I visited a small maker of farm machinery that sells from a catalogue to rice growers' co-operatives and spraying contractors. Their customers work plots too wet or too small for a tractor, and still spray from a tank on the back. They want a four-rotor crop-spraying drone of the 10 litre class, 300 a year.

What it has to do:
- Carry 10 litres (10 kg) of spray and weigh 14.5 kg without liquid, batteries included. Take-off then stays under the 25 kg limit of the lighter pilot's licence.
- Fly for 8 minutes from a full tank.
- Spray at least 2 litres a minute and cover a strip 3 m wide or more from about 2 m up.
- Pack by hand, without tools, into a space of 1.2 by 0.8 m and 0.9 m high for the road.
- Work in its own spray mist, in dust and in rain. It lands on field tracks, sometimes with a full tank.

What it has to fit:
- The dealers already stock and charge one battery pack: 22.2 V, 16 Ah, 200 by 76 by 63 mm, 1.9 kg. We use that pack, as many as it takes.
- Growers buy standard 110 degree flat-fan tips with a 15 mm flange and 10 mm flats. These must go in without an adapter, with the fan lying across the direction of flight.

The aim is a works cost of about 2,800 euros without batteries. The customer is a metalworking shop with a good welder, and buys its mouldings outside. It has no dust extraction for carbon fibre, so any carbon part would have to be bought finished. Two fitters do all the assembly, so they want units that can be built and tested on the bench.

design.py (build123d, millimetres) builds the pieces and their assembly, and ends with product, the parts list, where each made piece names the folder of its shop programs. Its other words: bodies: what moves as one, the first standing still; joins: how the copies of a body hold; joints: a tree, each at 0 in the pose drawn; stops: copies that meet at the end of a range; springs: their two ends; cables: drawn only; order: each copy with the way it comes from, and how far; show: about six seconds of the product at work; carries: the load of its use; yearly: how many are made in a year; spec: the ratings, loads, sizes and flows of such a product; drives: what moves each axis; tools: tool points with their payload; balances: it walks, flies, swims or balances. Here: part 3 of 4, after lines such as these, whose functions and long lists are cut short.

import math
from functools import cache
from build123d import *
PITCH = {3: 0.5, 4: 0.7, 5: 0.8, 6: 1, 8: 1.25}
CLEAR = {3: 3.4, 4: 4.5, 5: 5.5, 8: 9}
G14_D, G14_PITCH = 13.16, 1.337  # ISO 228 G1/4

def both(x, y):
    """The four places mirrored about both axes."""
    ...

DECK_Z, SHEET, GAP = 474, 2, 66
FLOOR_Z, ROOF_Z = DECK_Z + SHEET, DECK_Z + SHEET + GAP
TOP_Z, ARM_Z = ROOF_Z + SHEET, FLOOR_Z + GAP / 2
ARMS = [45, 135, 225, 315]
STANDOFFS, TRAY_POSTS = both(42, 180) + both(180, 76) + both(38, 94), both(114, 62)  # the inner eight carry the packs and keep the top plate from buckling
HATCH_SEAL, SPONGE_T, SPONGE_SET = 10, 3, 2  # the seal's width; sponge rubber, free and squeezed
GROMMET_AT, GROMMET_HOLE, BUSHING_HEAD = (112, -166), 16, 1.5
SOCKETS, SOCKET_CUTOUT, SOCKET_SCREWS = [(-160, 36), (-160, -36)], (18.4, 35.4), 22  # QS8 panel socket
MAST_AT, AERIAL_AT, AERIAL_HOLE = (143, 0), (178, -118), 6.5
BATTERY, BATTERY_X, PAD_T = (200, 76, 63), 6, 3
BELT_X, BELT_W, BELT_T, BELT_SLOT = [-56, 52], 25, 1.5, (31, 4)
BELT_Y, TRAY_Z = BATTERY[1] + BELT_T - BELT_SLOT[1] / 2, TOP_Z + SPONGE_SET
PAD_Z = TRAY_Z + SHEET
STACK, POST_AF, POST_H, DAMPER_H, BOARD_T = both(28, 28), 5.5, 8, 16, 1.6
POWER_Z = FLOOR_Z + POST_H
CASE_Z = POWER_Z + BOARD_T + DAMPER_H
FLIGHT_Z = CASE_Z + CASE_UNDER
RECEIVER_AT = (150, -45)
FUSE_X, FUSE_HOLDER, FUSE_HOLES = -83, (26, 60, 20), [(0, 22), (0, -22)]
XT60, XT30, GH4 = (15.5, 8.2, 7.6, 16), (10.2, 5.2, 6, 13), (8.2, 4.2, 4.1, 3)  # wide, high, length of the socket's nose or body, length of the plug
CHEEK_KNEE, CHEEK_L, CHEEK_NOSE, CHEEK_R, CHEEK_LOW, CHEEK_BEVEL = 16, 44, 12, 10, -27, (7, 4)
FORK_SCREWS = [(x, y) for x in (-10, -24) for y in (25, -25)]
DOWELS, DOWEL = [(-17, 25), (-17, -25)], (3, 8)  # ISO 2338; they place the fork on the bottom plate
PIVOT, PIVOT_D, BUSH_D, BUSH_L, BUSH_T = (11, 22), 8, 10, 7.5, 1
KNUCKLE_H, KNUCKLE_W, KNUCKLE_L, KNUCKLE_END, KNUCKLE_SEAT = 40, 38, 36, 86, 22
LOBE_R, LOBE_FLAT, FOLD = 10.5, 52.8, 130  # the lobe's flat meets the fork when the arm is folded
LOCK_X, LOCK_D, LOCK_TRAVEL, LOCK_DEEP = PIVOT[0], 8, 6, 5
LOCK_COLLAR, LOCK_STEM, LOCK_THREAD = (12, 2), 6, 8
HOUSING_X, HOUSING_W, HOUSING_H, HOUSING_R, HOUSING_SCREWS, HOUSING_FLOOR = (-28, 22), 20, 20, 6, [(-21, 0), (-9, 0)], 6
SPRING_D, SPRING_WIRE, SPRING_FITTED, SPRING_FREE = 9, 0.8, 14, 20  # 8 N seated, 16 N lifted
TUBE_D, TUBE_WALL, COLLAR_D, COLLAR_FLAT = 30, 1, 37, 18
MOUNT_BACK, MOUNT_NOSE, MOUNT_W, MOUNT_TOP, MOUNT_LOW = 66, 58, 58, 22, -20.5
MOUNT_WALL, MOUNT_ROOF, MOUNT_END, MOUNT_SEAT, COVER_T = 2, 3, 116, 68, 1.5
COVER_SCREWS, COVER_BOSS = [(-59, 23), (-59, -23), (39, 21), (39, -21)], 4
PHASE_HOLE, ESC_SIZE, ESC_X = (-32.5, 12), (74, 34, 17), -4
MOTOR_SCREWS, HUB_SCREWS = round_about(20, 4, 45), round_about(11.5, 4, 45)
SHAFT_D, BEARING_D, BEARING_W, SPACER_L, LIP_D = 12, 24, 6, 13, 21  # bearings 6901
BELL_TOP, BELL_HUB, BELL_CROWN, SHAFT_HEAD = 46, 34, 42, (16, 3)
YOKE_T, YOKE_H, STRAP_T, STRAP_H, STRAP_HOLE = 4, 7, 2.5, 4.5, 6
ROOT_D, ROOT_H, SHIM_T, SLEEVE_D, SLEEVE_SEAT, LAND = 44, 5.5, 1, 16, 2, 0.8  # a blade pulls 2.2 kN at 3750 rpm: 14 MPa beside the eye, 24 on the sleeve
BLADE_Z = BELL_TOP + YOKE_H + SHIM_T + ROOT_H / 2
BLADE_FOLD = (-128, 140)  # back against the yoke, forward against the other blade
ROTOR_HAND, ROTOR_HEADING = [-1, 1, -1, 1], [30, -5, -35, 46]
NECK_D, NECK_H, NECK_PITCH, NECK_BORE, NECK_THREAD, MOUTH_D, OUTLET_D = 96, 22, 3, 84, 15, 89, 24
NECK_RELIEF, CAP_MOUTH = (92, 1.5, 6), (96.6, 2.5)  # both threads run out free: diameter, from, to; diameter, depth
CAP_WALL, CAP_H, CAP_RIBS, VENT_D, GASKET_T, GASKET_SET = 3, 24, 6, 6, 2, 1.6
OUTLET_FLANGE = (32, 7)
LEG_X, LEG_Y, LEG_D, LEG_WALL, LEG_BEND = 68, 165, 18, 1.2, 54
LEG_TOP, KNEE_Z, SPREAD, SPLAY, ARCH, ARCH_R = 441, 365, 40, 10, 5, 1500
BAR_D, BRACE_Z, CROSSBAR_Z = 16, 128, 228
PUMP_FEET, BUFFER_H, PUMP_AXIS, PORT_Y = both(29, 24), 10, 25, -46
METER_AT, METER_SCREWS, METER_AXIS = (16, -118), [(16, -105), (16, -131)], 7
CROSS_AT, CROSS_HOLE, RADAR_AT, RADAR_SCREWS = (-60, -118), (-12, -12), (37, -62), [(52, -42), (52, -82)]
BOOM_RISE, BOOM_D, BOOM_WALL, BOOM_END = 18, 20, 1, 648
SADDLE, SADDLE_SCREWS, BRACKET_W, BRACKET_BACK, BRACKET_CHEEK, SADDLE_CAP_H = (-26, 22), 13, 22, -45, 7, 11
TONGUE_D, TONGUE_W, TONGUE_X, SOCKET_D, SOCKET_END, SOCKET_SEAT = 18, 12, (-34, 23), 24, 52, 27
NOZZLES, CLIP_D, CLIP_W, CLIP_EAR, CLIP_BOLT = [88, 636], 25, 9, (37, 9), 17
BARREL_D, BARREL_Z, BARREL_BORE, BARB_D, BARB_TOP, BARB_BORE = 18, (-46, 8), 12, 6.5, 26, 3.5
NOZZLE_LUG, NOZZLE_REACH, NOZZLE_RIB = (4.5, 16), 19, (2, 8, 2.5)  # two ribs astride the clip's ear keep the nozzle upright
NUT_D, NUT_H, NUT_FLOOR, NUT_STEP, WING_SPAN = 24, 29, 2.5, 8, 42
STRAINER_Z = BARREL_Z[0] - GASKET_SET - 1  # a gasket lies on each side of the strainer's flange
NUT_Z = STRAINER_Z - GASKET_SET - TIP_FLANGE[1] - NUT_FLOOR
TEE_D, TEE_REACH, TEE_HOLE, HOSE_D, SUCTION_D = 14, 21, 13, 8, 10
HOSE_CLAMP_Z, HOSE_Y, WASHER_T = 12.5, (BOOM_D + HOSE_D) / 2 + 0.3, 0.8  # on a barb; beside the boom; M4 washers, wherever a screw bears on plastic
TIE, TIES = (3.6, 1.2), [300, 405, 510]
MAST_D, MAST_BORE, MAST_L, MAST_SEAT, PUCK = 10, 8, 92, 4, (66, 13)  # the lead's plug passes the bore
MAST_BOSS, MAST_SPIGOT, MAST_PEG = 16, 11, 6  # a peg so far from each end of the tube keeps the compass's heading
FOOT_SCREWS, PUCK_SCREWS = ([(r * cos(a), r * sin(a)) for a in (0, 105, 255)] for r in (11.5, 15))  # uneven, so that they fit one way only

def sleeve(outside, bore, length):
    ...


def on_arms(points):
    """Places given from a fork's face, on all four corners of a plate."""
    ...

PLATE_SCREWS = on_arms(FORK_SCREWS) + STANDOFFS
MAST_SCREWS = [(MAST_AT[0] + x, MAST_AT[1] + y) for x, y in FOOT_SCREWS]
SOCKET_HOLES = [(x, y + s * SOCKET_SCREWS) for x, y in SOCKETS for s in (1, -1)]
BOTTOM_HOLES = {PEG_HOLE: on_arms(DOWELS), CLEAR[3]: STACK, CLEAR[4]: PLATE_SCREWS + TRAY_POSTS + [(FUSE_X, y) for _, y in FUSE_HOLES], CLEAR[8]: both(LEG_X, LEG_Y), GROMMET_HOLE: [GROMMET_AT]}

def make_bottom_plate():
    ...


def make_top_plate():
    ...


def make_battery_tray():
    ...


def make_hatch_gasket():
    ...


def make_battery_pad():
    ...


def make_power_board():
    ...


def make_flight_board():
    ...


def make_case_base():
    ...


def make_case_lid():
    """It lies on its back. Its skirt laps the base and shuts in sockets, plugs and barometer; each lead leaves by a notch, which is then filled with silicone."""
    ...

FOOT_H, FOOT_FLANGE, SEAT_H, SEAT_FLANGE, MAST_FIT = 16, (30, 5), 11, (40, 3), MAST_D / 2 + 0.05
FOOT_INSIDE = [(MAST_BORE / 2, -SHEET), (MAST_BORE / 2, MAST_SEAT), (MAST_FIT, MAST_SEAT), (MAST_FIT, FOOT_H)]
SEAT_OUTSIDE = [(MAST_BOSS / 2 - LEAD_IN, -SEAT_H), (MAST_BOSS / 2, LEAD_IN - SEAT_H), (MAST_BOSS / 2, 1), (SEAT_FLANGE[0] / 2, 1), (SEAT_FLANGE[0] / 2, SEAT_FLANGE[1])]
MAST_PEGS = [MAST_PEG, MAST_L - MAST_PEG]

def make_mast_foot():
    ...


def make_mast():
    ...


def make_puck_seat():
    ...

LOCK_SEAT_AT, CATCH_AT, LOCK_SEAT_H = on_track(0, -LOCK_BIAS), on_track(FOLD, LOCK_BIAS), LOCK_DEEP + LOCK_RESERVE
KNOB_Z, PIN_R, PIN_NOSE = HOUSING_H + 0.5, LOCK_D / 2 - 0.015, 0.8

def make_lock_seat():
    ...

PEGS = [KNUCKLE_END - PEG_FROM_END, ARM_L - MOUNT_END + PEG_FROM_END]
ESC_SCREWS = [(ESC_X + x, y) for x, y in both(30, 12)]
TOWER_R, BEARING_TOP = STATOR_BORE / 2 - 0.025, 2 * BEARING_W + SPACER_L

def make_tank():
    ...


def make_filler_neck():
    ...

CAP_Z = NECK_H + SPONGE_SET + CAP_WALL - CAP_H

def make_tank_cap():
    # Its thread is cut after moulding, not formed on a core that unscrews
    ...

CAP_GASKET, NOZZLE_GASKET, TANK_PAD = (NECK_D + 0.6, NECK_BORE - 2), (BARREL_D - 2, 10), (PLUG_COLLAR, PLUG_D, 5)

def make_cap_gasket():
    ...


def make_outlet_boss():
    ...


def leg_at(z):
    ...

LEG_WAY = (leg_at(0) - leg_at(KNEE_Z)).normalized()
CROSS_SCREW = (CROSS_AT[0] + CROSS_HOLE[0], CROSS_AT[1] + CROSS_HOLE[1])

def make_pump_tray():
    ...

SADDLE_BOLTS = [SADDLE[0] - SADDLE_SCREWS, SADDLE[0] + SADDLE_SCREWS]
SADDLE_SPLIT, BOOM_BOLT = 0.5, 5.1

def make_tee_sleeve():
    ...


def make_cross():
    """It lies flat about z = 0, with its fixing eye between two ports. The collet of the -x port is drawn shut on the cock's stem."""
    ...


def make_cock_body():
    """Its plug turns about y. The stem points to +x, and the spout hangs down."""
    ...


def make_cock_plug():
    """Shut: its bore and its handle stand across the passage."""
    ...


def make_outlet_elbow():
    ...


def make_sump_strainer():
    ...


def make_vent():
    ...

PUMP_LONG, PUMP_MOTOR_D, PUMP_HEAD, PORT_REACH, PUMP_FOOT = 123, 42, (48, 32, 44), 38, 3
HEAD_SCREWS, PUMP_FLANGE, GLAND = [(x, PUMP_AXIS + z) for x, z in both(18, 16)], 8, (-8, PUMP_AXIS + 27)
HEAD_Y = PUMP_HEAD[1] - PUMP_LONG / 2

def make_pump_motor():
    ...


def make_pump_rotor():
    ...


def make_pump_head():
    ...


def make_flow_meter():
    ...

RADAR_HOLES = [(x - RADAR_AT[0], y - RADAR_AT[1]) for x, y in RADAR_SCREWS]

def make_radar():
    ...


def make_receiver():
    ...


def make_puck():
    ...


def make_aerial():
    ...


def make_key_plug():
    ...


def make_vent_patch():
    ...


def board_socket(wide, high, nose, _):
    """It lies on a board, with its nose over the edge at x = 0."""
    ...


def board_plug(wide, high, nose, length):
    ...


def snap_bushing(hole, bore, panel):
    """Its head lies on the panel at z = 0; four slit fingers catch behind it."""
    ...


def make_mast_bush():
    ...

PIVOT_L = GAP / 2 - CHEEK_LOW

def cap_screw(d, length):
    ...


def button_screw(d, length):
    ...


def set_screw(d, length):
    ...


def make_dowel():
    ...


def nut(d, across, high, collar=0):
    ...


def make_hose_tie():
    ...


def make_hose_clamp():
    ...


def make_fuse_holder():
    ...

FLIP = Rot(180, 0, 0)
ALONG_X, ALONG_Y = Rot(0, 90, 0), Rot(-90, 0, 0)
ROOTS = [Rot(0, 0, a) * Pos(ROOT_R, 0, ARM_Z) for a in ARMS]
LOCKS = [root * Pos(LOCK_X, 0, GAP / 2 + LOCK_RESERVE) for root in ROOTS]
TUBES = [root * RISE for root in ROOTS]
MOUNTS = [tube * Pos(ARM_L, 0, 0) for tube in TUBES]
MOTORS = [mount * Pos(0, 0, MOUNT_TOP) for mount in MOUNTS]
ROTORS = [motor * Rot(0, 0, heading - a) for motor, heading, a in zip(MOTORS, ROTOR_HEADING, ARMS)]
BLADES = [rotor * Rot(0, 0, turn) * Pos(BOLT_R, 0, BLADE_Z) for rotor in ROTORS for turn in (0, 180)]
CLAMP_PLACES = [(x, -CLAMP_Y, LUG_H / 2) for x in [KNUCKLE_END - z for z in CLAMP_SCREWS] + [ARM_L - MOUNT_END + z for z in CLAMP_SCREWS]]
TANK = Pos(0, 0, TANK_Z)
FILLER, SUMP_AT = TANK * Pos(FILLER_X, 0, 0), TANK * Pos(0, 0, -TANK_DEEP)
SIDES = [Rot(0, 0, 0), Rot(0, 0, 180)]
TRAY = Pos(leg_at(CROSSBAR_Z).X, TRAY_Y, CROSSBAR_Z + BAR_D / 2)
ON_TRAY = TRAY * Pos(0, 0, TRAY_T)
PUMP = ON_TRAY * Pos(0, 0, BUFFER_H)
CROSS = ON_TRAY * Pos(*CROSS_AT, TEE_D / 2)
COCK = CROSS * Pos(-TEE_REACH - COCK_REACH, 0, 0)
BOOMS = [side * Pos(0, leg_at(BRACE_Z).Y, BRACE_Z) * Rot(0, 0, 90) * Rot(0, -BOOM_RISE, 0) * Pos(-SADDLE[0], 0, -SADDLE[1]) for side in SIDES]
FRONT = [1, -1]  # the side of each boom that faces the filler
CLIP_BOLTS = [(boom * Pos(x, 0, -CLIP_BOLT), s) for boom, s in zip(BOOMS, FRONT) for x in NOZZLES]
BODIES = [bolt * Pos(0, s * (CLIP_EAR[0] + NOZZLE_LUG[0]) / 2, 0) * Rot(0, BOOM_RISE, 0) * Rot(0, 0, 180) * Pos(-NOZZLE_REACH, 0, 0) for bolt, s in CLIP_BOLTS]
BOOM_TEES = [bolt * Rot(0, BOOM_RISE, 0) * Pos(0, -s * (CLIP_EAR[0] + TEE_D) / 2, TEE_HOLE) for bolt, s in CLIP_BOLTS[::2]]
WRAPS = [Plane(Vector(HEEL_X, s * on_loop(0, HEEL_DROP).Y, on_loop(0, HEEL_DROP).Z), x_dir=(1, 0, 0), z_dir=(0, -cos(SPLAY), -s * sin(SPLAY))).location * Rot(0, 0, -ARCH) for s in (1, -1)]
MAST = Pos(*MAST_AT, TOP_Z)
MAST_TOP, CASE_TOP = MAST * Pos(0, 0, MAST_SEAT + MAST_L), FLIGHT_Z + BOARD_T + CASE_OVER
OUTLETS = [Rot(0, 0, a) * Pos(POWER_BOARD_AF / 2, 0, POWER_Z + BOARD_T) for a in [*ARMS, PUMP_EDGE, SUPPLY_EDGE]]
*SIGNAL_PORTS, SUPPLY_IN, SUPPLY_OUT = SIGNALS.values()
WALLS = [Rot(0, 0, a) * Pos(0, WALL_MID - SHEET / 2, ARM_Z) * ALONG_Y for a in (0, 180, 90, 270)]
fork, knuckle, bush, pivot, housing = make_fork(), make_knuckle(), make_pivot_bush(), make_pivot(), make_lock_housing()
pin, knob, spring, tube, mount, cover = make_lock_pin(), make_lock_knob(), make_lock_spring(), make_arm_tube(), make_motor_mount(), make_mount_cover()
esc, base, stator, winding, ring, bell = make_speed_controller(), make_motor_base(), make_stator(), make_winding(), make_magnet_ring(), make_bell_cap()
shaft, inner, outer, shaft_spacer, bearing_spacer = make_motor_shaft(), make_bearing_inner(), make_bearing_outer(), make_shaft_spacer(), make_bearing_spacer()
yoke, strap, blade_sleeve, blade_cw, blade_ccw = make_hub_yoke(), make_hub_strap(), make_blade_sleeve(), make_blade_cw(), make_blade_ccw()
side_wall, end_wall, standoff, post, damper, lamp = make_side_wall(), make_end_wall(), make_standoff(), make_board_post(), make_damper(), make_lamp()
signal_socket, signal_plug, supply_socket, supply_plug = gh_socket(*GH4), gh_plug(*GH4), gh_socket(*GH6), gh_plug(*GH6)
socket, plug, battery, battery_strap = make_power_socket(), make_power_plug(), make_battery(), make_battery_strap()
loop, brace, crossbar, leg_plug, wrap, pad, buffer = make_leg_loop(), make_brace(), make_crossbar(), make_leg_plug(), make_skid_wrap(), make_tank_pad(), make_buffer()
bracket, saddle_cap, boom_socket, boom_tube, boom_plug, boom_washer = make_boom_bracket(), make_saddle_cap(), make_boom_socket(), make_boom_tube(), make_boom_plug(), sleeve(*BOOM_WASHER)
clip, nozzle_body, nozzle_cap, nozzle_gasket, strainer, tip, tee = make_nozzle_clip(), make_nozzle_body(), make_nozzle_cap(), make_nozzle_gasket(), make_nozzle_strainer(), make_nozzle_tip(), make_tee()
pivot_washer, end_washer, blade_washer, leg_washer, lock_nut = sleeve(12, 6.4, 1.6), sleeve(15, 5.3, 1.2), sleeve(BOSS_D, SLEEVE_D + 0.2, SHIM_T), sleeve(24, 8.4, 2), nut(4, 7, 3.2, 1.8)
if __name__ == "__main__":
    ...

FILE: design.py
    washer, hose_clamp, hose_tie, tee_sleeve, tray_spacer = sleeve(9, 4.3, WASHER_T), make_hose_clamp(), make_hose_tie(), make_tee_sleeve(), sleeve(8, 4.3, SPONGE_SET)
    lock_seat, dowel, key_plug, vent_patch, mast_peg = make_lock_seat(), make_dowel(), make_key_plug(), make_vent_patch(), set_screw(3, 4)
    assembly = Compound(children=[
        Pos(0, 0, DECK_Z) * make_bottom_plate(),  # Bottom plate-1
        Pos(0, 0, ROOF_Z) * make_top_plate(),  # Top plate-1
        *[wall * side_wall for wall in WALLS[:2]],  # Side wall
        *[wall * vent_patch for wall in WALLS[:2]],  # Vent patch
        *[wall * end_wall for wall in WALLS[2:]],  # End wall
        *[wall * Pos(0, 0, SHEET) * lamp for wall in WALLS[2:]],  # Status lamp
        *[Pos(*p, FLOOR_Z) * standoff for p in STANDOFFS + TRAY_POSTS],  # Standoff
        *[Pos(*p, DECK_Z) * FLIP * button_screw(4, 8) for p in BOTTOM_HOLES[CLEAR[4]]],  # Bottom screw
        *[Pos(*p, TOP_Z) * button_screw(4, 8) for p in PLATE_SCREWS],  # Top screw
        *[Pos(*p, TOP_Z) * key_plug for p in both(LEG_X, LEG_Y)],  # Key plug
        Pos(*GROMMET_AT, FLOOR_Z) * snap_bushing(GROMMET_HOLE, 10.1, SHEET),  # Grommet-1
        *[Pos(*p, FLOOR_Z) * post for p in STACK],  # Board post
        *[Pos(*p, DECK_Z) * FLIP * button_screw(3, 6) for p in STACK],  # Post screw
        Pos(0, 0, POWER_Z) * make_power_board(),  # Power board-1
        *[Pos(*p, POWER_Z + BOARD_T) * damper for p in STACK],  # Damper
        Pos(0, 0, CASE_Z) * make_case_base(),  # Case base-1
        Pos(0, 0, FLIGHT_Z) * make_flight_board(),  # Flight board-1
        Pos(0, 0, CASE_TOP) * FLIP * make_case_lid(),  # Case lid-1
        *[Pos(*p, CASE_TOP) * button_screw(3, 16) for p in STACK],  # Board screw
        *[place * board_socket(*XT60) for place in OUTLETS[:4]],  # Controller socket
        *[place * board_plug(*XT60) for place in OUTLETS[:4]],  # Controller plug
        OUTLETS[4] * board_socket(*XT30),  # Pump socket-1
        OUTLETS[4] * board_plug(*XT30),  # Pump plug-1
        *[place * signal_socket for place in SIGNAL_PORTS],  # Signal socket
        *[place * signal_plug for place in SIGNAL_PORTS],  # Signal plug
        *[place * supply_socket for place in (SUPPLY_IN, SUPPLY_OUT)],  # Supply socket
        *[place * supply_plug for place in (SUPPLY_IN, SUPPLY_OUT)],  # Supply plug
        Pos(*RECEIVER_AT, FLOOR_Z) * make_receiver(),  # Radio receiver-1
        Pos(*AERIAL_AT, TOP_Z) * make_aerial(),  # Aerial-1
        Pos(*AERIAL_AT, ROOF_Z) * FLIP * nut(6, 10, 3.2),  # Aerial nut-1
        MAST * make_mast_foot(),  # Mast foot-1
        *[Pos(*p, ROOF_Z) * FLIP * button_screw(3, 6) for p in MAST_SCREWS],  # Foot screw
        MAST * Pos(0, 0, FOOT_INSIDE[0][1]) * FLIP * make_mast_bush(),  # Mast bush-1
        MAST * Pos(0, 0, MAST_SEAT) * make_mast(),  # Mast-1
        *[MAST * Pos(MAST_BOSS / 2, 0, MAST_SEAT + z) * ALONG_X * mast_peg for z in MAST_PEGS],  # Mast peg
        MAST_TOP * make_puck_seat(),  # Puck seat-1
        MAST_TOP * Pos(0, 0, SEAT_FLANGE[1]) * make_puck(),  # Satellite receiver-1
        *[MAST_TOP * Pos(*p, SEAT_OUTSIDE[-2][1]) * FLIP * button_screw(3, 6) for p in PUCK_SCREWS],  # Puck screw
        *[Pos(*p, ROOF_Z) * socket for p in SOCKETS],  # Battery socket
        *[Pos(*p, TOP_Z) * button_screw(3, 6) for p in SOCKET_HOLES],  # Socket screw
        *[Pos(*p, ROOF_Z) * plug for p in SOCKETS],  # Battery plug
        Pos(FUSE_X, 0, FLOOR_Z) * make_fuse_holder(),  # Main fuse-1
        Pos(0, 0, TRAY_Z) * make_battery_tray(),  # Battery tray-1
        Pos(0, 0, TRAY_Z - SPONGE_T) * make_hatch_gasket(),  # Hatch gasket-1
        *[Pos(*p, TOP_Z) * tray_spacer for p in TRAY_POSTS],  # Tray spacer
        *[Pos(*p, PAD_Z) * button_screw(4, 12) for p in TRAY_POSTS],  # Hatch screw
        Pos(BATTERY_X, 0, PAD_Z) * make_battery_pad(),  # Battery pad-1
        *[Pos(BATTERY_X, s * BATTERY[1] / 2, PAD_Z + PAD_T) * battery for s in (1, -1)],  # Battery
        *[Pos(x, 0, TRAY_Z) * battery_strap for x in BELT_X],  # Battery strap
        *[root * fork for root in ROOTS],  # Fork
        *[Pos(*p, DECK_Z) * dowel for p in on_arms(DOWELS)],  # Fork dowel
        *[root * knuckle for root in ROOTS],  # Knuckle
        *[root * Pos(*LOCK_SEAT_AT, KNUCKLE_H / 2) * lock_seat for root in ROOTS],  # Lock seat
        *[root * Pos(*PIVOT) * side * Pos(0, 0, KNUCKLE_H / 2) * bush for root in ROOTS for side in (Pos(), FLIP)],  # Pivot bush
        *[root * Pos(*PIVOT, GAP / 2) * pivot for root in ROOTS],  # Pivot
        *[root * Pos(*PIVOT, CHEEK_LOW) * FLIP * pivot_washer for root in ROOTS],  # Pivot washer
        *[root * Pos(*PIVOT, CHEEK_LOW - 1.6) * FLIP * nut(6, 10, 5.2, 1.8) for root in ROOTS],  # Pivot nut
        *[root * Pos(0, 0, GAP / 2) * housing for root in ROOTS],  # Lock housing
        *[root * Pos(*p, GAP / 2 + HOUSING_FLOOR) * cap_screw(4, 12) for root in ROOTS for p in HOUSING_SCREWS],  # Housing screw
        *[lock * pin for lock in LOCKS],  # Lock pin
        *[lock * Pos(0, 0, LOCK_COLLAR[1]) * spring for lock in LOCKS],  # Lock spring
        *[lock * Pos(0, 0, KNOB_Z) * knob for lock in LOCKS],  # Lock knob
        *[place * tube for place in TUBES],  # Arm tube
        *[place * Pos(*p) * cap_screw(4, 14) for place in TUBES for p in CLAMP_PLACES],  # Clamp screw
        *[place * Pos(x, 0, COLLAR_FLAT) * button_screw(3, 5) for place in TUBES for x in PEGS],  # Peg screw
        *[place * mount for place in MOUNTS],  # Motor mount
        *[motor * Pos(PHASE_HOLE[0], 0, 0) * snap_bushing(PHASE_HOLE[1], 7.8, MOUNT_ROOF) for motor in MOTORS],  # Phase grommet
        *[place * Pos(0, 0, MOUNT_LOW - COVER_T) * cover for place in MOUNTS],  # Mount cover
        *[place * Pos(*p, MOUNT_LOW - COVER_T) * FLIP * button_screw(3, 8) for place in MOUNTS for p in COVER_SCREWS],  # Cover screw
        *[place * Pos(ESC_X, 0, MOUNT_LOW) * esc for place in MOUNTS],  # Speed controller
        *[place * Pos(*p, MOUNT_LOW - COVER_T) * FLIP * button_screw(3, 6) for place in MOUNTS for p in ESC_SCREWS],  # Controller screw
        *[motor * base for motor in MOTORS],  # Motor base
        *[motor * Pos(*p, -MOUNT_ROOF) * FLIP * cap_screw(4, 10) for motor in MOTORS for p in MOTOR_SCREWS],  # Motor screw
        *[motor * stator for motor in MOTORS],  # Stator
        *[motor * winding for motor in MOTORS],  # Winding
        *[motor * Pos(0, 0, z) * outer for motor in MOTORS for z in (0, BEARING_W + SPACER_L)],  # Bearing outer ring
        *[motor * Pos(0, 0, z) * inner for motor in MOTORS for z in (0, BEARING_W + SPACER_L)],  # Bearing inner ring
        *[motor * Pos(0, 0, BEARING_W) * bearing_spacer for motor in MOTORS],  # Bearing spacer
        *[motor * Pos(0, 0, z) * shaft_spacer for motor in MOTORS for z in (BEARING_W, BEARING_TOP)],  # Shaft spacer
        *[rotor * shaft for rotor in ROTORS],  # Motor shaft
        *[rotor * FLIP * end_washer for rotor in ROTORS],  # End washer
        *[rotor * Pos(0, 0, -1.2) * FLIP * button_screw(5, 10) for rotor in ROTORS],  # End screw
        *[rotor * ring for rotor in ROTORS],  # Magnet ring
        *[rotor * bell for rotor in ROTORS],  # Bell cap
        *[rotor * Pos(0, 0, BELL_TOP) * yoke for rotor in ROTORS],  # Hub yoke
        *[rotor * Pos(*p, BELL_TOP + YOKE_T) * cap_screw(3, 10) for rotor in ROTORS for p in HUB_SCREWS],  # Hub screw
        *[rotor * Pos(0, 0, BLADE_Z + ROOT_H / 2 + SHIM_T + STRAP_H) * FLIP * strap for rotor in ROTORS],  # Hub strap
        *[place * Pos(0, 0, -ROOT_H / 2 - SHIM_T - SLEEVE_SEAT) * blade_sleeve for place in BLADES],  # Blade sleeve
        *[place * Pos(0, 0, z) * blade_washer for place in BLADES for z in (-ROOT_H / 2 - SHIM_T, ROOT_H / 2)],  # Blade washer
        *[place * Pos(0, 0, ROOT_H / 2 + SHIM_T + STRAP_H) * button_screw(5, 25) for place in BLADES],  # Blade bolt
        *[place * Pos(0, 0, BELL_TOP - BLADE_Z) * FLIP * nut(5, 8, 2.5) for place in BLADES],  # Blade nut
        *[place * blade_cw for k, place in enumerate(BLADES) if ROTOR_HAND[k // 2] < 0],  # Blade CW
        *[place * blade_ccw for k, place in enumerate(BLADES) if ROTOR_HAND[k // 2] > 0],  # Blade CCW
        TANK * make_tank(),  # Tank-1
        FILLER * make_filler_neck(),  # Filler neck-1
        FILLER * Pos(0, 0, CAP_Z) * make_tank_cap(),  # Tank cap-1
        FILLER * Pos(0, 0, NECK_H + SPONGE_SET - SPONGE_T) * make_cap_gasket(),  # Cap gasket-1
        FILLER * Pos(0, 0, CAP_Z + CAP_H) * make_vent(),  # Vent-1
        SUMP_AT * make_outlet_boss(),  # Outlet boss-1
        SUMP_AT * make_sump_strainer(),  # Sump strainer-1
        SUMP_AT * Pos(0, 0, -OUTLET_FLANGE[1]) * make_outlet_elbow(),  # Outlet elbow-1
        *[Pos(*p, DECK_Z - TANK_PAD[2]) * pad for p in both(LEG_X, LEG_Y)],  # Tank pad
        *[side * loop for side in SIDES],  # Leg loop
        *[side * Pos(0, leg_at(BRACE_Z).Y, BRACE_Z) * Rot(SPLAY, 0, 0) * brace for side in SIDES],  # Brace
        *[side * Plane((leg_at(CROSSBAR_Z).X, 0, CROSSBAR_Z), x_dir=(0, 1, 0), z_dir=(-LEG_WAY.X, 0, -LEG_WAY.Z)).location * crossbar for side in SIDES],  # Crossbar
        *[Pos(*p, LEG_TOP) * leg_plug for p in both(LEG_X, LEG_Y)],  # Leg plug
        *[Pos(*p, FLOOR_Z) * leg_washer for p in both(LEG_X, LEG_Y)],  # Leg washer
        *[Pos(*p, FLOOR_Z + 2) * button_screw(8, 20) for p in both(LEG_X, LEG_Y)],  # Leg screw
        *[place * wrap for place in WRAPS],  # Skid wrap
        TRAY * make_pump_tray(),  # Pump tray-1
        *[ON_TRAY * Pos(*p) * buffer for p in PUMP_FEET],  # Pump buffer
        *[place * lock_nut for p in PUMP_FEET for place in (TRAY * Pos(*p) * FLIP, PUMP * Pos(*p, PUMP_FOOT))],  # Buffer nut
        PUMP * make_pump_motor(),  # Pump motor-1
        PUMP * make_pump_head(),  # Pump head-1
        PUMP * make_pump_rotor(),  # Pump rotor-1
        *[PUMP * Plane.XZ.offset(PUMP_LONG / 2 - 3).location * Pos(*p) * cap_screw(3, 35) for p in HEAD_SCREWS],  # Pump screw
        ON_TRAY * Pos(*METER_AT) * make_flow_meter(),  # Flow meter-1
        TRAY * Pos(*RADAR_AT) * FLIP * make_radar(),  # Radar-1
        *[place * button_screw(3, 6) for place in [TRAY * Pos(*p) * FLIP for p in METER_SCREWS] + [ON_TRAY * Pos(*p) for p in RADAR_SCREWS]],  # Tray screw
        *[place * tee for place in BOOM_TEES],  # Tee
        *[bolt * Rot(s * 90, 0, 0) * Pos(0, 0, CLIP_EAR[0] / 2) * tee_sleeve for bolt, s in CLIP_BOLTS[::2]],  # Tee sleeve
        CROSS * make_cross(),  # Cross-1
        COCK * make_cock_body(),  # Bleed cock body-1
        COCK * make_cock_plug(),  # Bleed cock plug-1
        *[place * washer for place in [bolt * Rot(s * 90, 0, 0) * Pos(0, 0, CLIP_EAR[0] / 2 + TEE_D) for bolt, s in CLIP_BOLTS[::2]] + [ON_TRAY * Pos(*CROSS_SCREW, TEE_D)]],  # Tee washer
        ON_TRAY * Pos(*CROSS_SCREW, TEE_D + WASHER_T) * cap_screw(4, 25),  # Tee screw-1
        TRAY * Pos(*CROSS_SCREW) * FLIP * lock_nut,  # Tee nut-1
        *[boom * bracket for boom in BOOMS],  # Boom bracket
        *[boom * Pos(SADDLE[0], 0, SADDLE[1]) * saddle_cap for boom in BOOMS],  # Saddle cap
        *[boom * Pos(x, 0, SADDLE[1] + SADDLE_SPLIT + SADDLE_CAP_H) * cap_screw(4, 20) for boom in BOOMS for x in SADDLE_BOLTS],  # Saddle screw
        *[boom * Pos(SADDLE[0], 0, SADDLE[1] + SADDLE_SPLIT + SADDLE_CAP_H) * button_screw(3, 5) for boom in BOOMS],  # Saddle peg
        *[boom * ALONG_X * boom_socket for boom in BOOMS],  # Boom socket
        *[boom * ALONG_Y * Pos(0, 0, BRACKET_W / 2) * cap_screw(5, 30) for boom in BOOMS],  # Boom bolt
        *[boom * ALONG_Y * FLIP * Pos(0, 0, BRACKET_W / 2) * nut(5, 8, 4.7, 1.5) for boom in BOOMS],  # Boom nut
        *[boom * ALONG_Y * side * Pos(0, 0, TONGUE_W / 2) * boom_washer for boom in BOOMS for side in (Pos(), FLIP)],  # Boom washer
        *[boom * Pos(SOCKET_SEAT, 0, 0) * ALONG_X * boom_tube for boom in BOOMS],  # Boom tube
        *[boom * Pos(BOOM_END, 0, 0) * ALONG_X * boom_plug for boom in BOOMS],  # Boom plug
        *[boom * Plane.YZ.offset(x).location * Rot(0, 90 - 90 * s, 0) * clip for boom, s in zip(BOOMS, FRONT) for x in NOZZLES],  # Nozzle clip
        *[bolt * Rot(s * 90, 0, 0) * Pos(0, 0, CLIP_EAR[0] / 2 + TEE_D + WASHER_T) * cap_screw(4, 40) for bolt, s in CLIP_BOLTS[::2]],  # Inner clip screw
        *[bolt * Rot(s * 90, 0, 0) * Pos(0, 0, CLIP_EAR[0] / 2) * cap_screw(4, 25) for bolt, s in CLIP_BOLTS[1::2]],  # Outer clip screw
        *[bolt * Rot(-s * 90, 0, 0) * Pos(0, 0, CLIP_EAR[0] / 2 + NOZZLE_LUG[0] + WASHER_T) * cap_screw(4, 12) for bolt, s in CLIP_BOLTS],  # Nozzle screw
        *[bolt * Rot(-s * 90, 0, 0) * Pos(0, 0, CLIP_EAR[0] / 2 + NOZZLE_LUG[0]) * washer for bolt, s in CLIP_BOLTS],  # Clip washer
        *[place * nozzle_body for place in BODIES],  # Nozzle body
        *[place * Pos(0, 0, z - GASKET_SET) * nozzle_gasket for place in BODIES for z in (BARREL_Z[0], STRAINER_Z + GASKET_SET - GASKET_T)],  # Nozzle gasket
        *[place * Pos(0, 0, STRAINER_Z) * strainer for place in BODIES],  # Nozzle strainer
        *[place * Pos(0, 0, NUT_Z + NUT_FLOOR) * tip for place in BODIES],  # Nozzle tip
        *[place * Pos(0, 0, NUT_Z) * Rot(0, 0, 90) * nozzle_cap for place in BODIES],  # Nozzle cap
        *[place * Pos(0, 0, HOSE_CLAMP_Z) * hose_clamp for place in BODIES],  # Hose clamp
        *[boom * Pos(x, 0, 0) * ALONG_X * hose_tie for boom in BOOMS for x in TIES],  # Hose tie
    ])


# The product

def at(place, x=0, y=0, z=0):
    return [round(v, 3) for v in (place * Pos(x, y, z)).position]


def way(place, x, y, z):
    return [round(v, 6) for v in ((place * Pos(x, y, z)).position - place.position).normalized()]


def copies(name, count, k=0):
    """The k-th set of so many copies of a piece."""
    return [f"{name}-{k * count + n + 1}" for n in range(count)]


def one(name, k):
    return f"{name}-{k + 1}"


def made(folder, material, finish, **more):
    return {"folder": folder, "material": material, "finish": finish, **more}


def bought(name, material, finish, grams, **more):
    return {"bought": name, "material": material, "finish": finish, "grams": grams, **more}


def standard(name):
    return {"bought": name, "finish": "stainless steel"}


def thread(male, d, start, end, pitch=None):
    return {"male": male, "d": d, "pitch": pitch or PITCH[d], "from": list(start), "to": list(end)}


def tapped(d, places, z0, z1):
    return [thread(False, d, (*p, z0), (*p, z1)) for p in places]


ALU, RED, BLACK, DARK = "aluminium 6061-T6", "#c4202a anodised", "#1a1a1c anodised", "#1c1d20 plastic"
CARBON_SHEET = "phenolic laminate"
CARBON_TUBE = "aluminium 7075-T6"
MOTOR_KIT = "frameless brushless outrunner motor 8318, 100 KV, 36 slots, 40 magnets, 50 V, 60 A"
PUMP_UNIT = "brushless motor 48 V 60 W with built-in controller and diaphragm pump head, 5 l/min, 3.5 bar, with built-in bypass valve that opens at 4 bar, IP67"
MOTOR_BEARING = {"bought": "BEARING 6901", "material": "bearing steel, sealed on both sides (2RS)"}
COCK_UNIT = "quarter-turn plug cock, 8 mm push-in stem, 10 bar, with stops and friction seals"
SPONGE = "foam"  # closed-cell EPDM sponge rubber

# Every screw that has no lock nut goes in with threadlocker.
pieces = {
    "Bottom plate": made("bottom_plate", CARBON_SHEET, DARK),
    "Top plate": made("top_plate", CARBON_SHEET, DARK),
    "Side wall": made("side_wall", CARBON_SHEET, "#34383c plastic"),
    "End wall": made("end_wall", CARBON_SHEET, DARK),
    "Battery tray": made("battery_tray", CARBON_SHEET, DARK),
    "Standoff": made("standoff", ALU, RED),
    "Power board": made("power_board", "FR4", "green"),
    "Flight board": made("flight_board", "FR4", "green"),
    "Case base": made("case_base", "PA12", "dark grey plastic"),
    "Case lid": made("case_lid", "PA12", "dark grey plastic"),
    "Hatch gasket": made("hatch_gasket", SPONGE, "black foam"),
    "Mast foot": made("mast_foot", ALU, BLACK),
    "Mast": made("mast", ALU, "aluminium"),
    "Puck seat": made("puck_seat", ALU, BLACK),
    "Battery pad": made("battery_pad", "foam", "black foam"),
    "Fork": made("fork", ALU, RED),
    "Knuckle": made("knuckle", ALU, RED),
    "Lock housing": made("lock_housing", ALU, RED),
    "Lock pin": made("lock_pin", "stainless steel 303", "stainless steel", threads=[thread(True, 5, (0, 0, KNOB_Z + 1.5), (0, 0, KNOB_Z + LOCK_THREAD))]),
    "Lock seat": made("lock_seat", "stainless steel 420", "stainless steel"),
    "Lock spring": made("lock_spring", "stainless steel 304", "stainless steel"),
    "Lock knob": made("lock_knob", ALU, "aluminium", threads=tapped(5, [(0, 0)], 0, LOCK_THREAD + 1.5)),
    "Arm tube": made("arm_tube", CARBON_TUBE, BLACK),
    "Motor mount": made("motor_mount", ALU, RED),
    "Mount cover": made("mount_cover", "aluminium 5052-H32", RED),
    "Motor base": made("motor_base", ALU, BLACK),
    "Bell cap": made("bell_cap", ALU, "#8e1c26 anodised"),
    "Motor shaft": made("motor_shaft", "stainless steel 420", "stainless steel"),
    "Shaft spacer": made("shaft_spacer", ALU, "aluminium"),
    "Bearing spacer": made("bearing_spacer", ALU, "aluminium"),
    "Hub yoke": made("hub_yoke", "aluminium 7075-T6", RED),
    "Hub strap": made("hub_strap", "aluminium 7075-T6", RED),
    "Blade sleeve": made("blade_sleeve", "stainless steel 303", "stainless steel"),
    "Blade CW": made("blade_cw", "PA6-GF30", DARK),
    "Blade CCW": made("blade_ccw", "PA6-GF30", DARK),
    "Tank": made("tank", "HDPE", "#e6e8e0 plastic"),

    "Filler neck": made("filler_neck", "HDPE", "#e6e8e0 plastic", threads=[thread(True, NECK_D, (0, 0, NECK_RELIEF[2]), (0, 0, NECK_H - 2), NECK_PITCH)]),
    "Tank cap": made("tank_cap", "PP", "white plastic", threads=[thread(False, NECK_D, (0, 0, CAP_MOUTH[1]), (0, 0, NECK_THREAD), NECK_PITCH)]),
    "Cap gasket": made("cap_gasket", SPONGE, "black foam"),
    "Outlet boss": made("outlet_boss", "HDPE", "white plastic"),
    "Tank pad": made("tank_pad", "rubber EPDM", "black rubber"),
    "Leg loop": made("leg_loop", ALU, "black paint"),  # bent soft; the whole gear is aged in its jig after welding, 8 h at 175 C
    "Brace": made("brace", ALU, "black paint"),
    "Crossbar": made("crossbar", ALU, "black paint"),
    "Leg plug": made("leg_plug", ALU, "black paint"),
    "Pump tray": made("pump_tray", "aluminium 5052-H32", "black paint"),
    "Boom bracket": made("boom_bracket", ALU, RED),
    "Saddle cap": made("saddle_cap", ALU, RED),
    "Boom socket": made("boom_socket", ALU, BLACK),
    "Boom tube": made("boom_tube", CARBON_TUBE, BLACK),
    "Nozzle clip": made("nozzle_clip", ALU, BLACK),
    "Tee sleeve": made("tee_sleeve", ALU, "aluminium"),
    "Nozzle body": made("nozzle_body", "acetal (POM)", "black plastic"),
    "Nozzle cap": made("nozzle_cap", "acetal (POM)", "#1f9e6e plastic"),
    "Nozzle gasket": made("nozzle_gasket", "rubber EPDM", "black rubber"),
    "Stator": bought(MOTOR_KIT, "laminated silicon steel", "steel", 235),
    "Winding": bought(MOTOR_KIT, "copper, varnished", "copper", 105),
    "Magnet ring": bought(MOTOR_KIT, "steel ring with neodymium magnets", "#4e1a22 paint", 150),
    "Bearing outer ring": {**MOTOR_BEARING},
    "Bearing inner ring": {**MOTOR_BEARING},
    "Speed controller": bought("brushless speed controller 12S (50 V) 80 A, sensorless, potted", "potted board on aluminium", "black plastic", 80, threads=tapped(3, [(x - ESC_X, y) for x, y in ESC_SCREWS], 0, 6)),
    "Battery": bought("lithium polymer battery pack 6S 22.2 V 16 Ah 15C, with protection board and thermistor", "lithium polymer", "#7f9bd0 plastic", 1900),
    "Battery strap": bought("two-part hook-and-loop battery strap 25 x 400, with loop ends", "fabric", "#161c33 fabric", 14, flexible=True),
    "Battery socket": bought("QS8 panel socket with M3 inserts, 2 poles, 110 A, 300 A peak", "nylon", "black plastic", 20, threads=tapped(3, [(0, SOCKET_SCREWS), (0, -SOCKET_SCREWS)], 0, -5)),
    "Battery plug": bought("QS8-S anti-spark plug, 2 poles, 110 A, 300 A peak", "nylon", "#b01e24 plastic", 20),
    "Main fuse": bought("bolt-down fuse 200 A 58 V in a covered holder, M4 inserts", "PA6-GF30", "black plastic", 35, threads=tapped(4, FUSE_HOLES, 0, 8)),
    "Controller socket": bought("XT60PW board socket, 2 poles, 60 A", "nylon", "yellow plastic", 3.5),
    "Controller plug": bought("XT60 plug, 2 poles, 60 A", "nylon", "yellow plastic", 3.5),
    "Pump socket": bought("XT30PW board socket, 2 poles, 15 A", "nylon", "yellow plastic", 1.2),
    "Pump plug": bought("XT30 plug, 2 poles, 15 A", "nylon", "yellow plastic", 1.2),
    "Signal socket": bought("JST GH board socket, 4 poles, 1 A", "nylon", "white plastic", 0.15),
    "Signal plug": bought("JST GH plug, 4 poles, 1 A", "nylon", "white plastic", 0.1),
    "Supply socket": bought("JST GH board socket, 6 poles, 1 A", "nylon", "white plastic", 0.2),
    "Supply plug": bought("JST GH plug, 6 poles, 1 A", "nylon", "white plastic", 0.13),
    "Satellite receiver": bought("GNSS receiver with compass, 5 V 0.3 W, puck 66, M3 inserts", "ABS", "black plastic", 40, threads=tapped(3, PUCK_SCREWS, 0, 6)),
    "Radio receiver": bought("radio control and telemetry receiver 2.4 GHz, 5 V 0.7 W", "ABS", "black plastic", 20),
    "Aerial": bought("whip aerial 2.4 GHz, bulkhead M6", "TPU", "grey plastic", 9, threads=[thread(True, 6, (0, 0, 0), (0, 0, -9))]),
    "Status lamp": bought("three-colour status LED module, 5 V 0.5 W, self-adhesive", "PC", "dark grey plastic", 6),
    "Radar": bought("24 GHz radar altimeter, 5 V 1 W, IP67, M3 inserts", "ABS", "black plastic", 45, threads=tapped(3, RADAR_HOLES, 0, 7)),
    "Board post": bought("hexagon standoff M3 x 8, female-female, 5.5 across flats, brass", "brass", "brass", 1.41, threads=tapped(3, [(0, 0)], 0, POST_H)),
    "Damper": bought("rubber damper 7 x 16 M3, stud and tapped hole", "silicone on steel", "black rubber", 1.5, threads=[thread(True, 3, (0, 0, 0), (0, 0, -5)), *tapped(3, [(0, 0)], DAMPER_H, DAMPER_H - 6)]),
    "Grommet": bought("nylon strain-relief snap bushing for a 16 mm hole, bundle 10, 2 mm panel", "nylon", "black plastic", 0.8, flexible=True),  # it opens to let plugs pass
    "Phase grommet": bought("nylon strain-relief snap bushing for a 12 mm hole, bundle 7.5, 3 mm panel", "nylon", "black plastic", 0.5, flexible=True),
    "Mast bush": bought("split ribbed cable grommet for an 8 mm hole, bore 2.7", "TPE", "black rubber", 0.4),
    "Key plug": bought("snap-in blanking plug for an 8 mm hole, 2 mm panel", "silicone", "black rubber", 0.3),
    "Vent patch": bought("self-adhesive breathing membrane 92 x 28, IP67", "acrylic membrane on polyester", "black fabric", 0.5, flexible=True),
    "Tray spacer": bought("spacer M4, 4.3 x 8 x 2, nylon", "nylon", "black plastic", 0.1),
    "Pump motor": bought(PUMP_UNIT, "aluminium, steel and copper", "black paint", 220, threads=[thread(False, 3, (x, HEAD_Y, z), (x, HEAD_Y + PUMP_FLANGE, z)) for x, z in HEAD_SCREWS]),
    "Pump head": bought(PUMP_UNIT, "PP-GF30", "#b01e24 plastic", 90),
    "Pump rotor": bought(PUMP_UNIT, "stainless steel with magnets", "stainless steel", 70),
    "Pump buffer": bought("rubber buffer mount 10 x 10 M4, two studs", "rubber on stainless steel", "black rubber", 3.7, threads=[thread(True, 4, (0, 0, 0), (0, 0, -10)), thread(True, 4, (0, 0, BUFFER_H), (0, 0, BUFFER_H + 10))]),
    "Flow meter": bought("turbine flow meter 0.3 to 6 l/min, 5 V Hall output, 8 mm push-in, M3 inserts", "acetal", "white plastic", 25, threads=tapped(3, [(x - METER_AT[0], y - METER_AT[1]) for x, y in METER_SCREWS], 0, 5)),
    "Tee": bought("push-in tee, 8 mm hose, 10 bar, with fixing hole", "acetal", "black plastic", 11),
    "Cross": bought("push-in cross, 8 mm hose, 10 bar, with fixing hole", "acetal", "black plastic", 14),
    "Bleed cock body": bought(COCK_UNIT, "acetal", "black plastic", 7),
    "Bleed cock plug": bought(COCK_UNIT, "acetal", "black plastic", 2),
    "Outlet elbow": bought("push-in elbow G1/4, 10 mm hose, with sealing ring", "acetal", "white plastic", 10, threads=[thread(True, G14_D, (0, 0, 0), (0, 0, 7), G14_PITCH)]),
    "Sump strainer": bought("finger strainer with a ribbed 7 mm stem, 50 mesh", "PP", "grey plastic", 1.5),
    "Vent": bought("snap-in vent valve for a 6 mm hole", "silicone", "white rubber", 0.4),
    "Nozzle strainer": bought("nozzle strainer 50 mesh with check valve 0.7 bar", "PP", "blue plastic", 2),
    "Nozzle tip": bought("flat-fan spray tip 110-015 with flats, 0.6 l/min at 3 bar", "acetal", "white plastic", 1.5),
    "Boom plug": bought("tube end plug or cap, plug for tube dia. 20 x 1-2", "polyethylene", "black plastic", 1.5),
    "Skid wrap": bought("self-adhesive foam tape wrap", "foam", "#e4e4dc foam", 8),
    "Pivot": bought("shoulder screw 8 x 60, M6, ISO 7379", "stainless steel", "stainless steel", 31, threads=[thread(True, 6, (0, 0, -PIVOT_L), (0, 0, -PIVOT_L - 11))]),
    "Pivot bush": bought("flanged plain bush 8 x 10 x 7.5, flange 15, plastic", "filled pa6 with solid lubricant", "dark grey plastic", 0.45),
    "Blade washer": bought("PTFE washer 16.2 x 24 x 1", "PTFE", "white plastic", 0.7),
    "Boom washer": bought("plastic washer M5, 5.3 x 15 x 1.2, wide, nylon", "nylon", "white plastic", 0.2),
    "Hose clamp": bought("spring band hose clip for an 8 mm hose", "stainless steel", "stainless steel", 0.9, flexible=True),
    "Hose tie": bought("cable tie 3.6 x 140, nylon, 180 N", "nylon", "black plastic", 0.5, flexible=True),
    "End washer": bought("large washer M5, ISO 7093", "stainless steel", "stainless steel", 1.5),
    "Leg washer": bought("large washer M8, ISO 7093", "stainless steel", "stainless steel", 6),
    **{name: standard(size) for name, size in {
        "Bottom screw": "ISO7380 M4x8", "Top screw": "ISO7380 M4x8", "Hatch screw": "ISO7380 M4x12", "Post screw": "ISO7380 M3x6", "Board screw": "ISO7380 M3x16", "Socket screw": "ISO7380 M3x6",
        "Aerial nut": "ISO4035 M6", "Foot screw": "ISO7380 M3x6", "Puck screw": "ISO7380 M3x6", "Mast peg": "ISO4026 M3x4", "Fork dowel": "ISO2338 3x8", "Saddle peg": "ISO7380 M3x5",
        "Pivot washer": "ISO7089 M6", "Pivot nut": "ISO7040 M6", "Housing screw": "ISO4762 M4x12",
        "Clamp screw": "ISO4762 M4x14", "Peg screw": "ISO7380 M3x5", "Cover screw": "ISO7380 M3x8", "Controller screw": "ISO7380 M3x6", "Motor screw": "ISO4762 M4x10",
        "End screw": "ISO7380 M5x10", "Hub screw": "ISO4762 M3x10", "Blade bolt": "ISO7380 M5x25", "Blade nut": "ISO4035 M5", "Leg screw": "ISO7380 M8x20", "Buffer nut": "ISO10511 M4",
        "Pump screw": "ISO4762 M3x35", "Tray screw": "ISO7380 M3x6", "Tee screw": "ISO4762 M4x25", "Tee nut": "ISO10511 M4", "Saddle screw": "ISO4762 M4x20", "Boom bolt": "ISO4762 M5x30", "Boom nut": "ISO7040 M5",
        "Inner clip screw": "ISO4762 M4x40", "Clip washer": "ISO7089 M4", "Tee washer": "ISO7089 M4", "Outer clip screw": "ISO4762 M4x25", "Nozzle screw": "ISO4762 M4x12"}.items()},
}

ABOVE, BELOW = [0, 0, 1], [0, 0, -1]
WALL_COPIES = copies("Side wall", 2) + copies("End wall", 2)
FLIGHT_SOCKETS = copies("Signal socket", len(SIGNAL_PORTS)) + ["Supply socket-1"]
POWER_SOCKETS = copies("Controller socket", 4) + ["Pump socket-1", "Supply socket-2"]
BOOM_PARTS = {**dict.fromkeys(("Boom socket", "Boom tube", "Boom plug", "Tee", "Tee sleeve", "Tee washer", "Inner clip screw", "Outer clip screw"), 1), "Nozzle gasket": 4, "Hose tie": len(TIES),
              **dict.fromkeys(("Nozzle clip", "Clip washer", "Nozzle screw", "Nozzle body", "Nozzle strainer", "Nozzle tip", "Nozzle cap", "Hose clamp"), 2)}


def put(what, direction=None, travel=30):
    step = {"put": [what] if isinstance(what, str) else what}
    return {**step, "from": direction, "travel": travel} if direction else step


def group(name, steps, direction, travel):
    return [{"group": name, "steps": steps}, put("@" + name, direction, travel)]


def blade_copy(n):
    return one("Blade CW" if ROTOR_HAND[n // 2] < 0 else "Blade CCW", n // 4 * 2 + n % 2)


bodies = {"frame": ["Bottom plate-1"], "cap": ["Tank cap-1", "Cap gasket-1", "Vent-1"], "pump": ["Pump rotor-1"], "bleed": ["Bleed cock plug-1"]}
joints = [
    {"name": "pump", "type": "hinge", "on": "frame", "moves": "pump", "at": at(PUMP, 0, 0, PUMP_AXIS), "axis": [0, 1, 0]},
    {"name": "bleed", "type": "hinge", "on": "frame", "moves": "bleed", "at": at(COCK), "axis": [0, 1, 0], "range": [0, 90],
     "holds_by": ["Bleed cock plug-1", "Bleed cock body-1"]},  # opened, it lets the pump prime past the nozzles' check valves, or empty the tank into a can
    {"name": "cap", "type": "screw", "on": "frame", "moves": "cap", "at": at(FILLER), "axis": ABOVE, "pitch": NECK_PITCH, "range": [0, 2400], "comes_out": True}]
drives = [{"joint": "pump", "by": ["Pump motor-1", "Pump rotor-1"], "rated": 0.15, "peak": 0.3, "speed": 18000, "brake": False}]
stops, springs = [], []
joins = [
    ["Mast bush-1", "Mast foot-1", "press"], ["Mast-1", "Mast foot-1", "glue"], ["Puck seat-1", "Mast-1", "glue"], ["Radio receiver-1", "Bottom plate-1", "glue"],
    *[[copy, "Battery tray-1", "glue"] for copy in ["Battery pad-1", "Hatch gasket-1", *copies("Tray spacer", 4)]],
    *[[wall, "Bottom plate-1", "glue"] for wall in WALL_COPIES],  # epoxy, in a jig that holds them upright; the top plate closes on a bead of sealant and stays removable
    *[[copy, "Top plate-1", "snap"] for copy in copies("Key plug", 4)], ["Bleed cock body-1", "Cross-1", "press"], ["Grommet-1", "Bottom plate-1", "snap"], ["Vent-1", "Tank cap-1", "snap"],
    ["Cap gasket-1", "Tank cap-1", "press"],  # it also lies behind the crests of the cap's thread
    ["Outlet boss-1", "Tank-1", "weld"], ["Filler neck-1", "Tank-1", "weld"],  # spin welds
    ["Sump strainer-1", "Outlet elbow-1", "press"],  # it comes out with the elbow, to be rinsed
    ["Pump tray-1", "Crossbar-1", "weld"],  # TIG, as all of the landing gear
    *[[one("Leg plug", k), one("Leg loop", k // 2), "weld"] for k in range(4)],
    *[[one("Crossbar", a), one("Leg loop", b), "weld"] for a in (0, 1) for b in (0, 1)],
    *[[one("Battery strap", a), one("Battery", b), "tie"] for a in (0, 1) for b in (0, 1)],  # a strap shuts by hook and loop, and is opened for each change of packs
    *[[one("Battery strap", k), "Battery tray-1", "tie"] for k in (0, 1)],
    *[[socket, "Power board-1", "solder"] for socket in POWER_SOCKETS], *[[socket, "Flight board-1", "solder"] for socket in FLIGHT_SOCKETS],
    *[[socket.replace("socket", "plug"), socket, "press"] for socket in POWER_SOCKETS + FLIGHT_SOCKETS]]  # all plugs hold by their contacts, the GH plugs by a latch too
for k in (0, 1):
    joins += [[one("Brace", k), one("Leg loop", k), "weld"], [one("Skid wrap", k), one("Leg loop", k), "glue"], [one("Status lamp", k), one("End wall", k), "glue"],
              [one("Battery plug", k), one("Battery socket", k), "press"], [one("Vent patch", k), one("Side wall", k), "glue"]]

# Parked: hubs across their arms, blades folded back along them
PARKED = {f"rotor {k + 1}": (90 - heading + a) % 360 for k, (heading, a) in enumerate(zip(ROTOR_HEADING, ARMS))}
FURLED = {f"blade {k + 1}{side}": turn for k in range(4) for side, turn in (("a", 90), ("b", -90))}
UNLOCKED = {f"lock {k + 1}": LOCK_TRAVEL for k in range(4)}

fork_steps, arm_steps, propeller_steps = [], [], []
for k, (root, tube_at, motor_at, hand) in enumerate(zip(ROOTS, TUBES, MOTORS, ROTOR_HAND)):
    n, up, down, outward, inward = k + 1, way(motor_at, 0, 0, 1), way(motor_at, 0, 0, -1), way(tube_at, 1, 0, 0), way(tube_at, -1, 0, 0)
    (low_outer, top_outer), (low_inner, top_inner) = copies("Bearing outer ring", 2, k), copies("Bearing inner ring", 2, k)
    (low_spacer, top_spacer), bushes, washers = copies("Shaft spacer", 2, k), copies("Pivot bush", 2, k), copies("Blade washer", 4, k)
    bodies[f"arm {n}"] = [f"{name}-{n}" for name in ("Knuckle", "Lock seat", "Arm tube", "Motor mount", "Phase grommet", "Mount cover", "Speed controller", "Motor base", "Stator", "Winding", "Bearing spacer")] + [
        copy for name, count in (("Pivot bush", 2), ("Clamp screw", 4), ("Peg screw", 2), ("Cover screw", 4), ("Controller screw", 4), ("Motor screw", 4), ("Bearing outer ring", 2))
        for copy in copies(name, count, k)]
    bodies[f"lock {n}"] = [f"Lock pin-{n}", f"Lock knob-{n}"]
    bodies[f"rotor {n}"] = [f"{name}-{n}" for name in ("Bell cap", "Magnet ring", "Motor shaft", "End washer", "End screw", "Hub yoke", "Hub strap")] + [
        copy for name, count in (("Bearing inner ring", 2), ("Shaft spacer", 2), ("Hub screw", 4), ("Blade sleeve", 2), ("Blade washer", 4), ("Blade bolt", 2), ("Blade nut", 2))
        for copy in copies(name, count, k)]
    joints += [
        {"name": f"lock {n}", "type": "slide", "on": "frame", "moves": f"lock {n}", "at": at(LOCKS[k]), "axis": ABOVE, "range": [0, LOCK_TRAVEL]},
        {"name": f"fold {n}", "type": "hinge", "on": "frame", "moves": f"arm {n}", "at": at(root, *PIVOT), "axis": ABOVE, "range": [0, FOLD],
         "after": {**PARKED, **FURLED, **UNLOCKED, f"fold {n % 4 + 1}": 70}, "holds_by": [f"Lock pin-{n}", f"Lock seat-{n}"]},  # open, the pin drops into the seat; folded, into the catch
        {"name": f"rotor {n}", "type": "hinge", "on": f"arm {n}", "moves": f"rotor {n}", "at": at(motor_at), "axis": up}]
    for side, b in zip("ab", (2 * k, 2 * k + 1)):
        bodies[f"blade {n}{side}"] = [blade_copy(b)]
        joints.append({"name": f"blade {n}{side}", "type": "hinge", "on": f"rotor {n}", "moves": f"blade {n}{side}", "at": at(BLADES[b]), "axis": up,
                       "range": sorted(hand * turn for turn in BLADE_FOLD), "holds_by": [one("Blade washer", 2 * b + 1), blade_copy(b)]})
    drives.append({"joint": f"rotor {n}", "by": [f"Stator-{n}", f"Magnet ring-{n}"], "rated": 2.6, "peak": 4.5, "speed": 26640, "brake": False})
    stops += [{"joint": f"lock {n}", "at": 0, "between": [f"Lock pin-{n}", f"Lock seat-{n}"]}, {"joint": f"lock {n}", "at": LOCK_TRAVEL, "between": [f"Lock pin-{n}", f"Lock housing-{n}"]},
              *[{"joint": f"fold {n}", "at": turn, "between": [f"Knuckle-{n}", f"Fork-{n}"]} for turn in (0, FOLD)]]
    springs.append({"copy": f"Lock spring-{n}", "from": [f"lock {n}", at(LOCKS[k], z=LOCK_COLLAR[1])], "to": ["frame", at(LOCKS[k], z=LOCK_COLLAR[1] + SPRING_FITTED)]})
    joins += [[f"Arm tube-{n}", f"Knuckle-{n}", "clamp"], [f"Arm tube-{n}", f"Motor mount-{n}", "clamp"], [f"Phase grommet-{n}", f"Motor mount-{n}", "snap"], [f"Stator-{n}", f"Motor base-{n}", "glue"],
              [f"Magnet ring-{n}", f"Bell cap-{n}", "glue"], [f"Motor shaft-{n}", f"Bell cap-{n}", "press"], [f"Lock seat-{n}", f"Knuckle-{n}", "press"],
              *[[copy, f"Fork-{n}", "press"] for copy in copies("Fork dowel", 2, k)],
              *[[copy, f"Knuckle-{n}", "press"] for copy in bushes], *[[copy, f"Motor base-{n}", "press"] for copy in (low_outer, top_outer)],
              *[[copy, f"Motor shaft-{n}", "press"] for copy in (low_inner, top_inner)]]  # dowels, bushes and bearings are drawn at nominal size, without their few hundredths of grip
    bell_steps = [put(f"Bell cap-{n}"), put(f"Motor shaft-{n}", up, 50), put(f"Magnet ring-{n}", down, 40), put(top_spacer, down, 45)]  # then balanced to G6.3 with putty inside the cap
    motor_steps = [put(f"Motor base-{n}"), put([top_outer, top_inner], down), put([f"Bearing spacer-{n}", low_spacer], down), put([low_outer, low_inner], down),
                   put([f"Stator-{n}", f"Winding-{n}"], up), *group(f"bell {n}", bell_steps, up, 50), put(f"End washer-{n}", down), put(f"End screw-{n}", down)]
    cover_steps = [put(f"Mount cover-{n}"), put(f"Speed controller-{n}", up), put(copies("Controller screw", 4, k), down)]
    knuckle_steps = [put(f"Knuckle-{n}"), put([bushes[0], f"Lock seat-{n}"], ABOVE), put(bushes[1], BELOW)]
    fork_steps += [*group(f"fork {n}", [put(f"Fork-{n}"), put(copies("Fork dowel", 2, k), BELOW)], ABOVE, 30), put(copies("Bottom screw", len(FORK_SCREWS), k), BELOW)]
    arm_steps += [
        *group(f"arm {n}", [put(f"Motor mount-{n}"), put(f"Phase grommet-{n}", up), *group(f"motor {n}", motor_steps, up, 30), put(copies("Motor screw", 4, k), down, 55),
                            *group(f"cover {n}", cover_steps, down, 30), put(copies("Cover screw", 4, k), down), put(f"Arm tube-{n}", inward, 60),
                            *group(f"knuckle {n}", knuckle_steps, inward, 75), put(copies("Peg screw", 2, k), up), put(copies("Clamp screw", 4, k), up)], way(root, 1, 0, 0), 60),
        put(f"Pivot-{n}", ABOVE, 80), put(f"Pivot washer-{n}", BELOW), put(f"Pivot nut-{n}", BELOW), put(f"Lock pin-{n}", ABOVE), put(f"Lock spring-{n}", ABOVE),
        put(f"Lock housing-{n}", ABOVE, 35), put(copies("Housing screw", 2, k), ABOVE), put(f"Lock knob-{n}", ABOVE)]
    # Its two blades are a pair, matched to 0.1 g; the finished propeller is trimmed on a balancer to 20 g mm, by sanding the heavier blade's face.
    hub_steps = [put(f"Hub yoke-{n}"), put(copies("Blade sleeve", 2, k), up), put(washers[::2], up), put([blade_copy(2 * k), blade_copy(2 * k + 1)], up), put(washers[1::2], up),
                 put(f"Hub strap-{n}", up), put(copies("Blade bolt", 2, k), up), put(copies("Blade nut", 2, k), down)]
    propeller_steps += [*group(f"propeller {n}", hub_steps, up, 30), put(copies("Hub screw", 4, k), up)]

saddle_steps, boom_steps = [], []
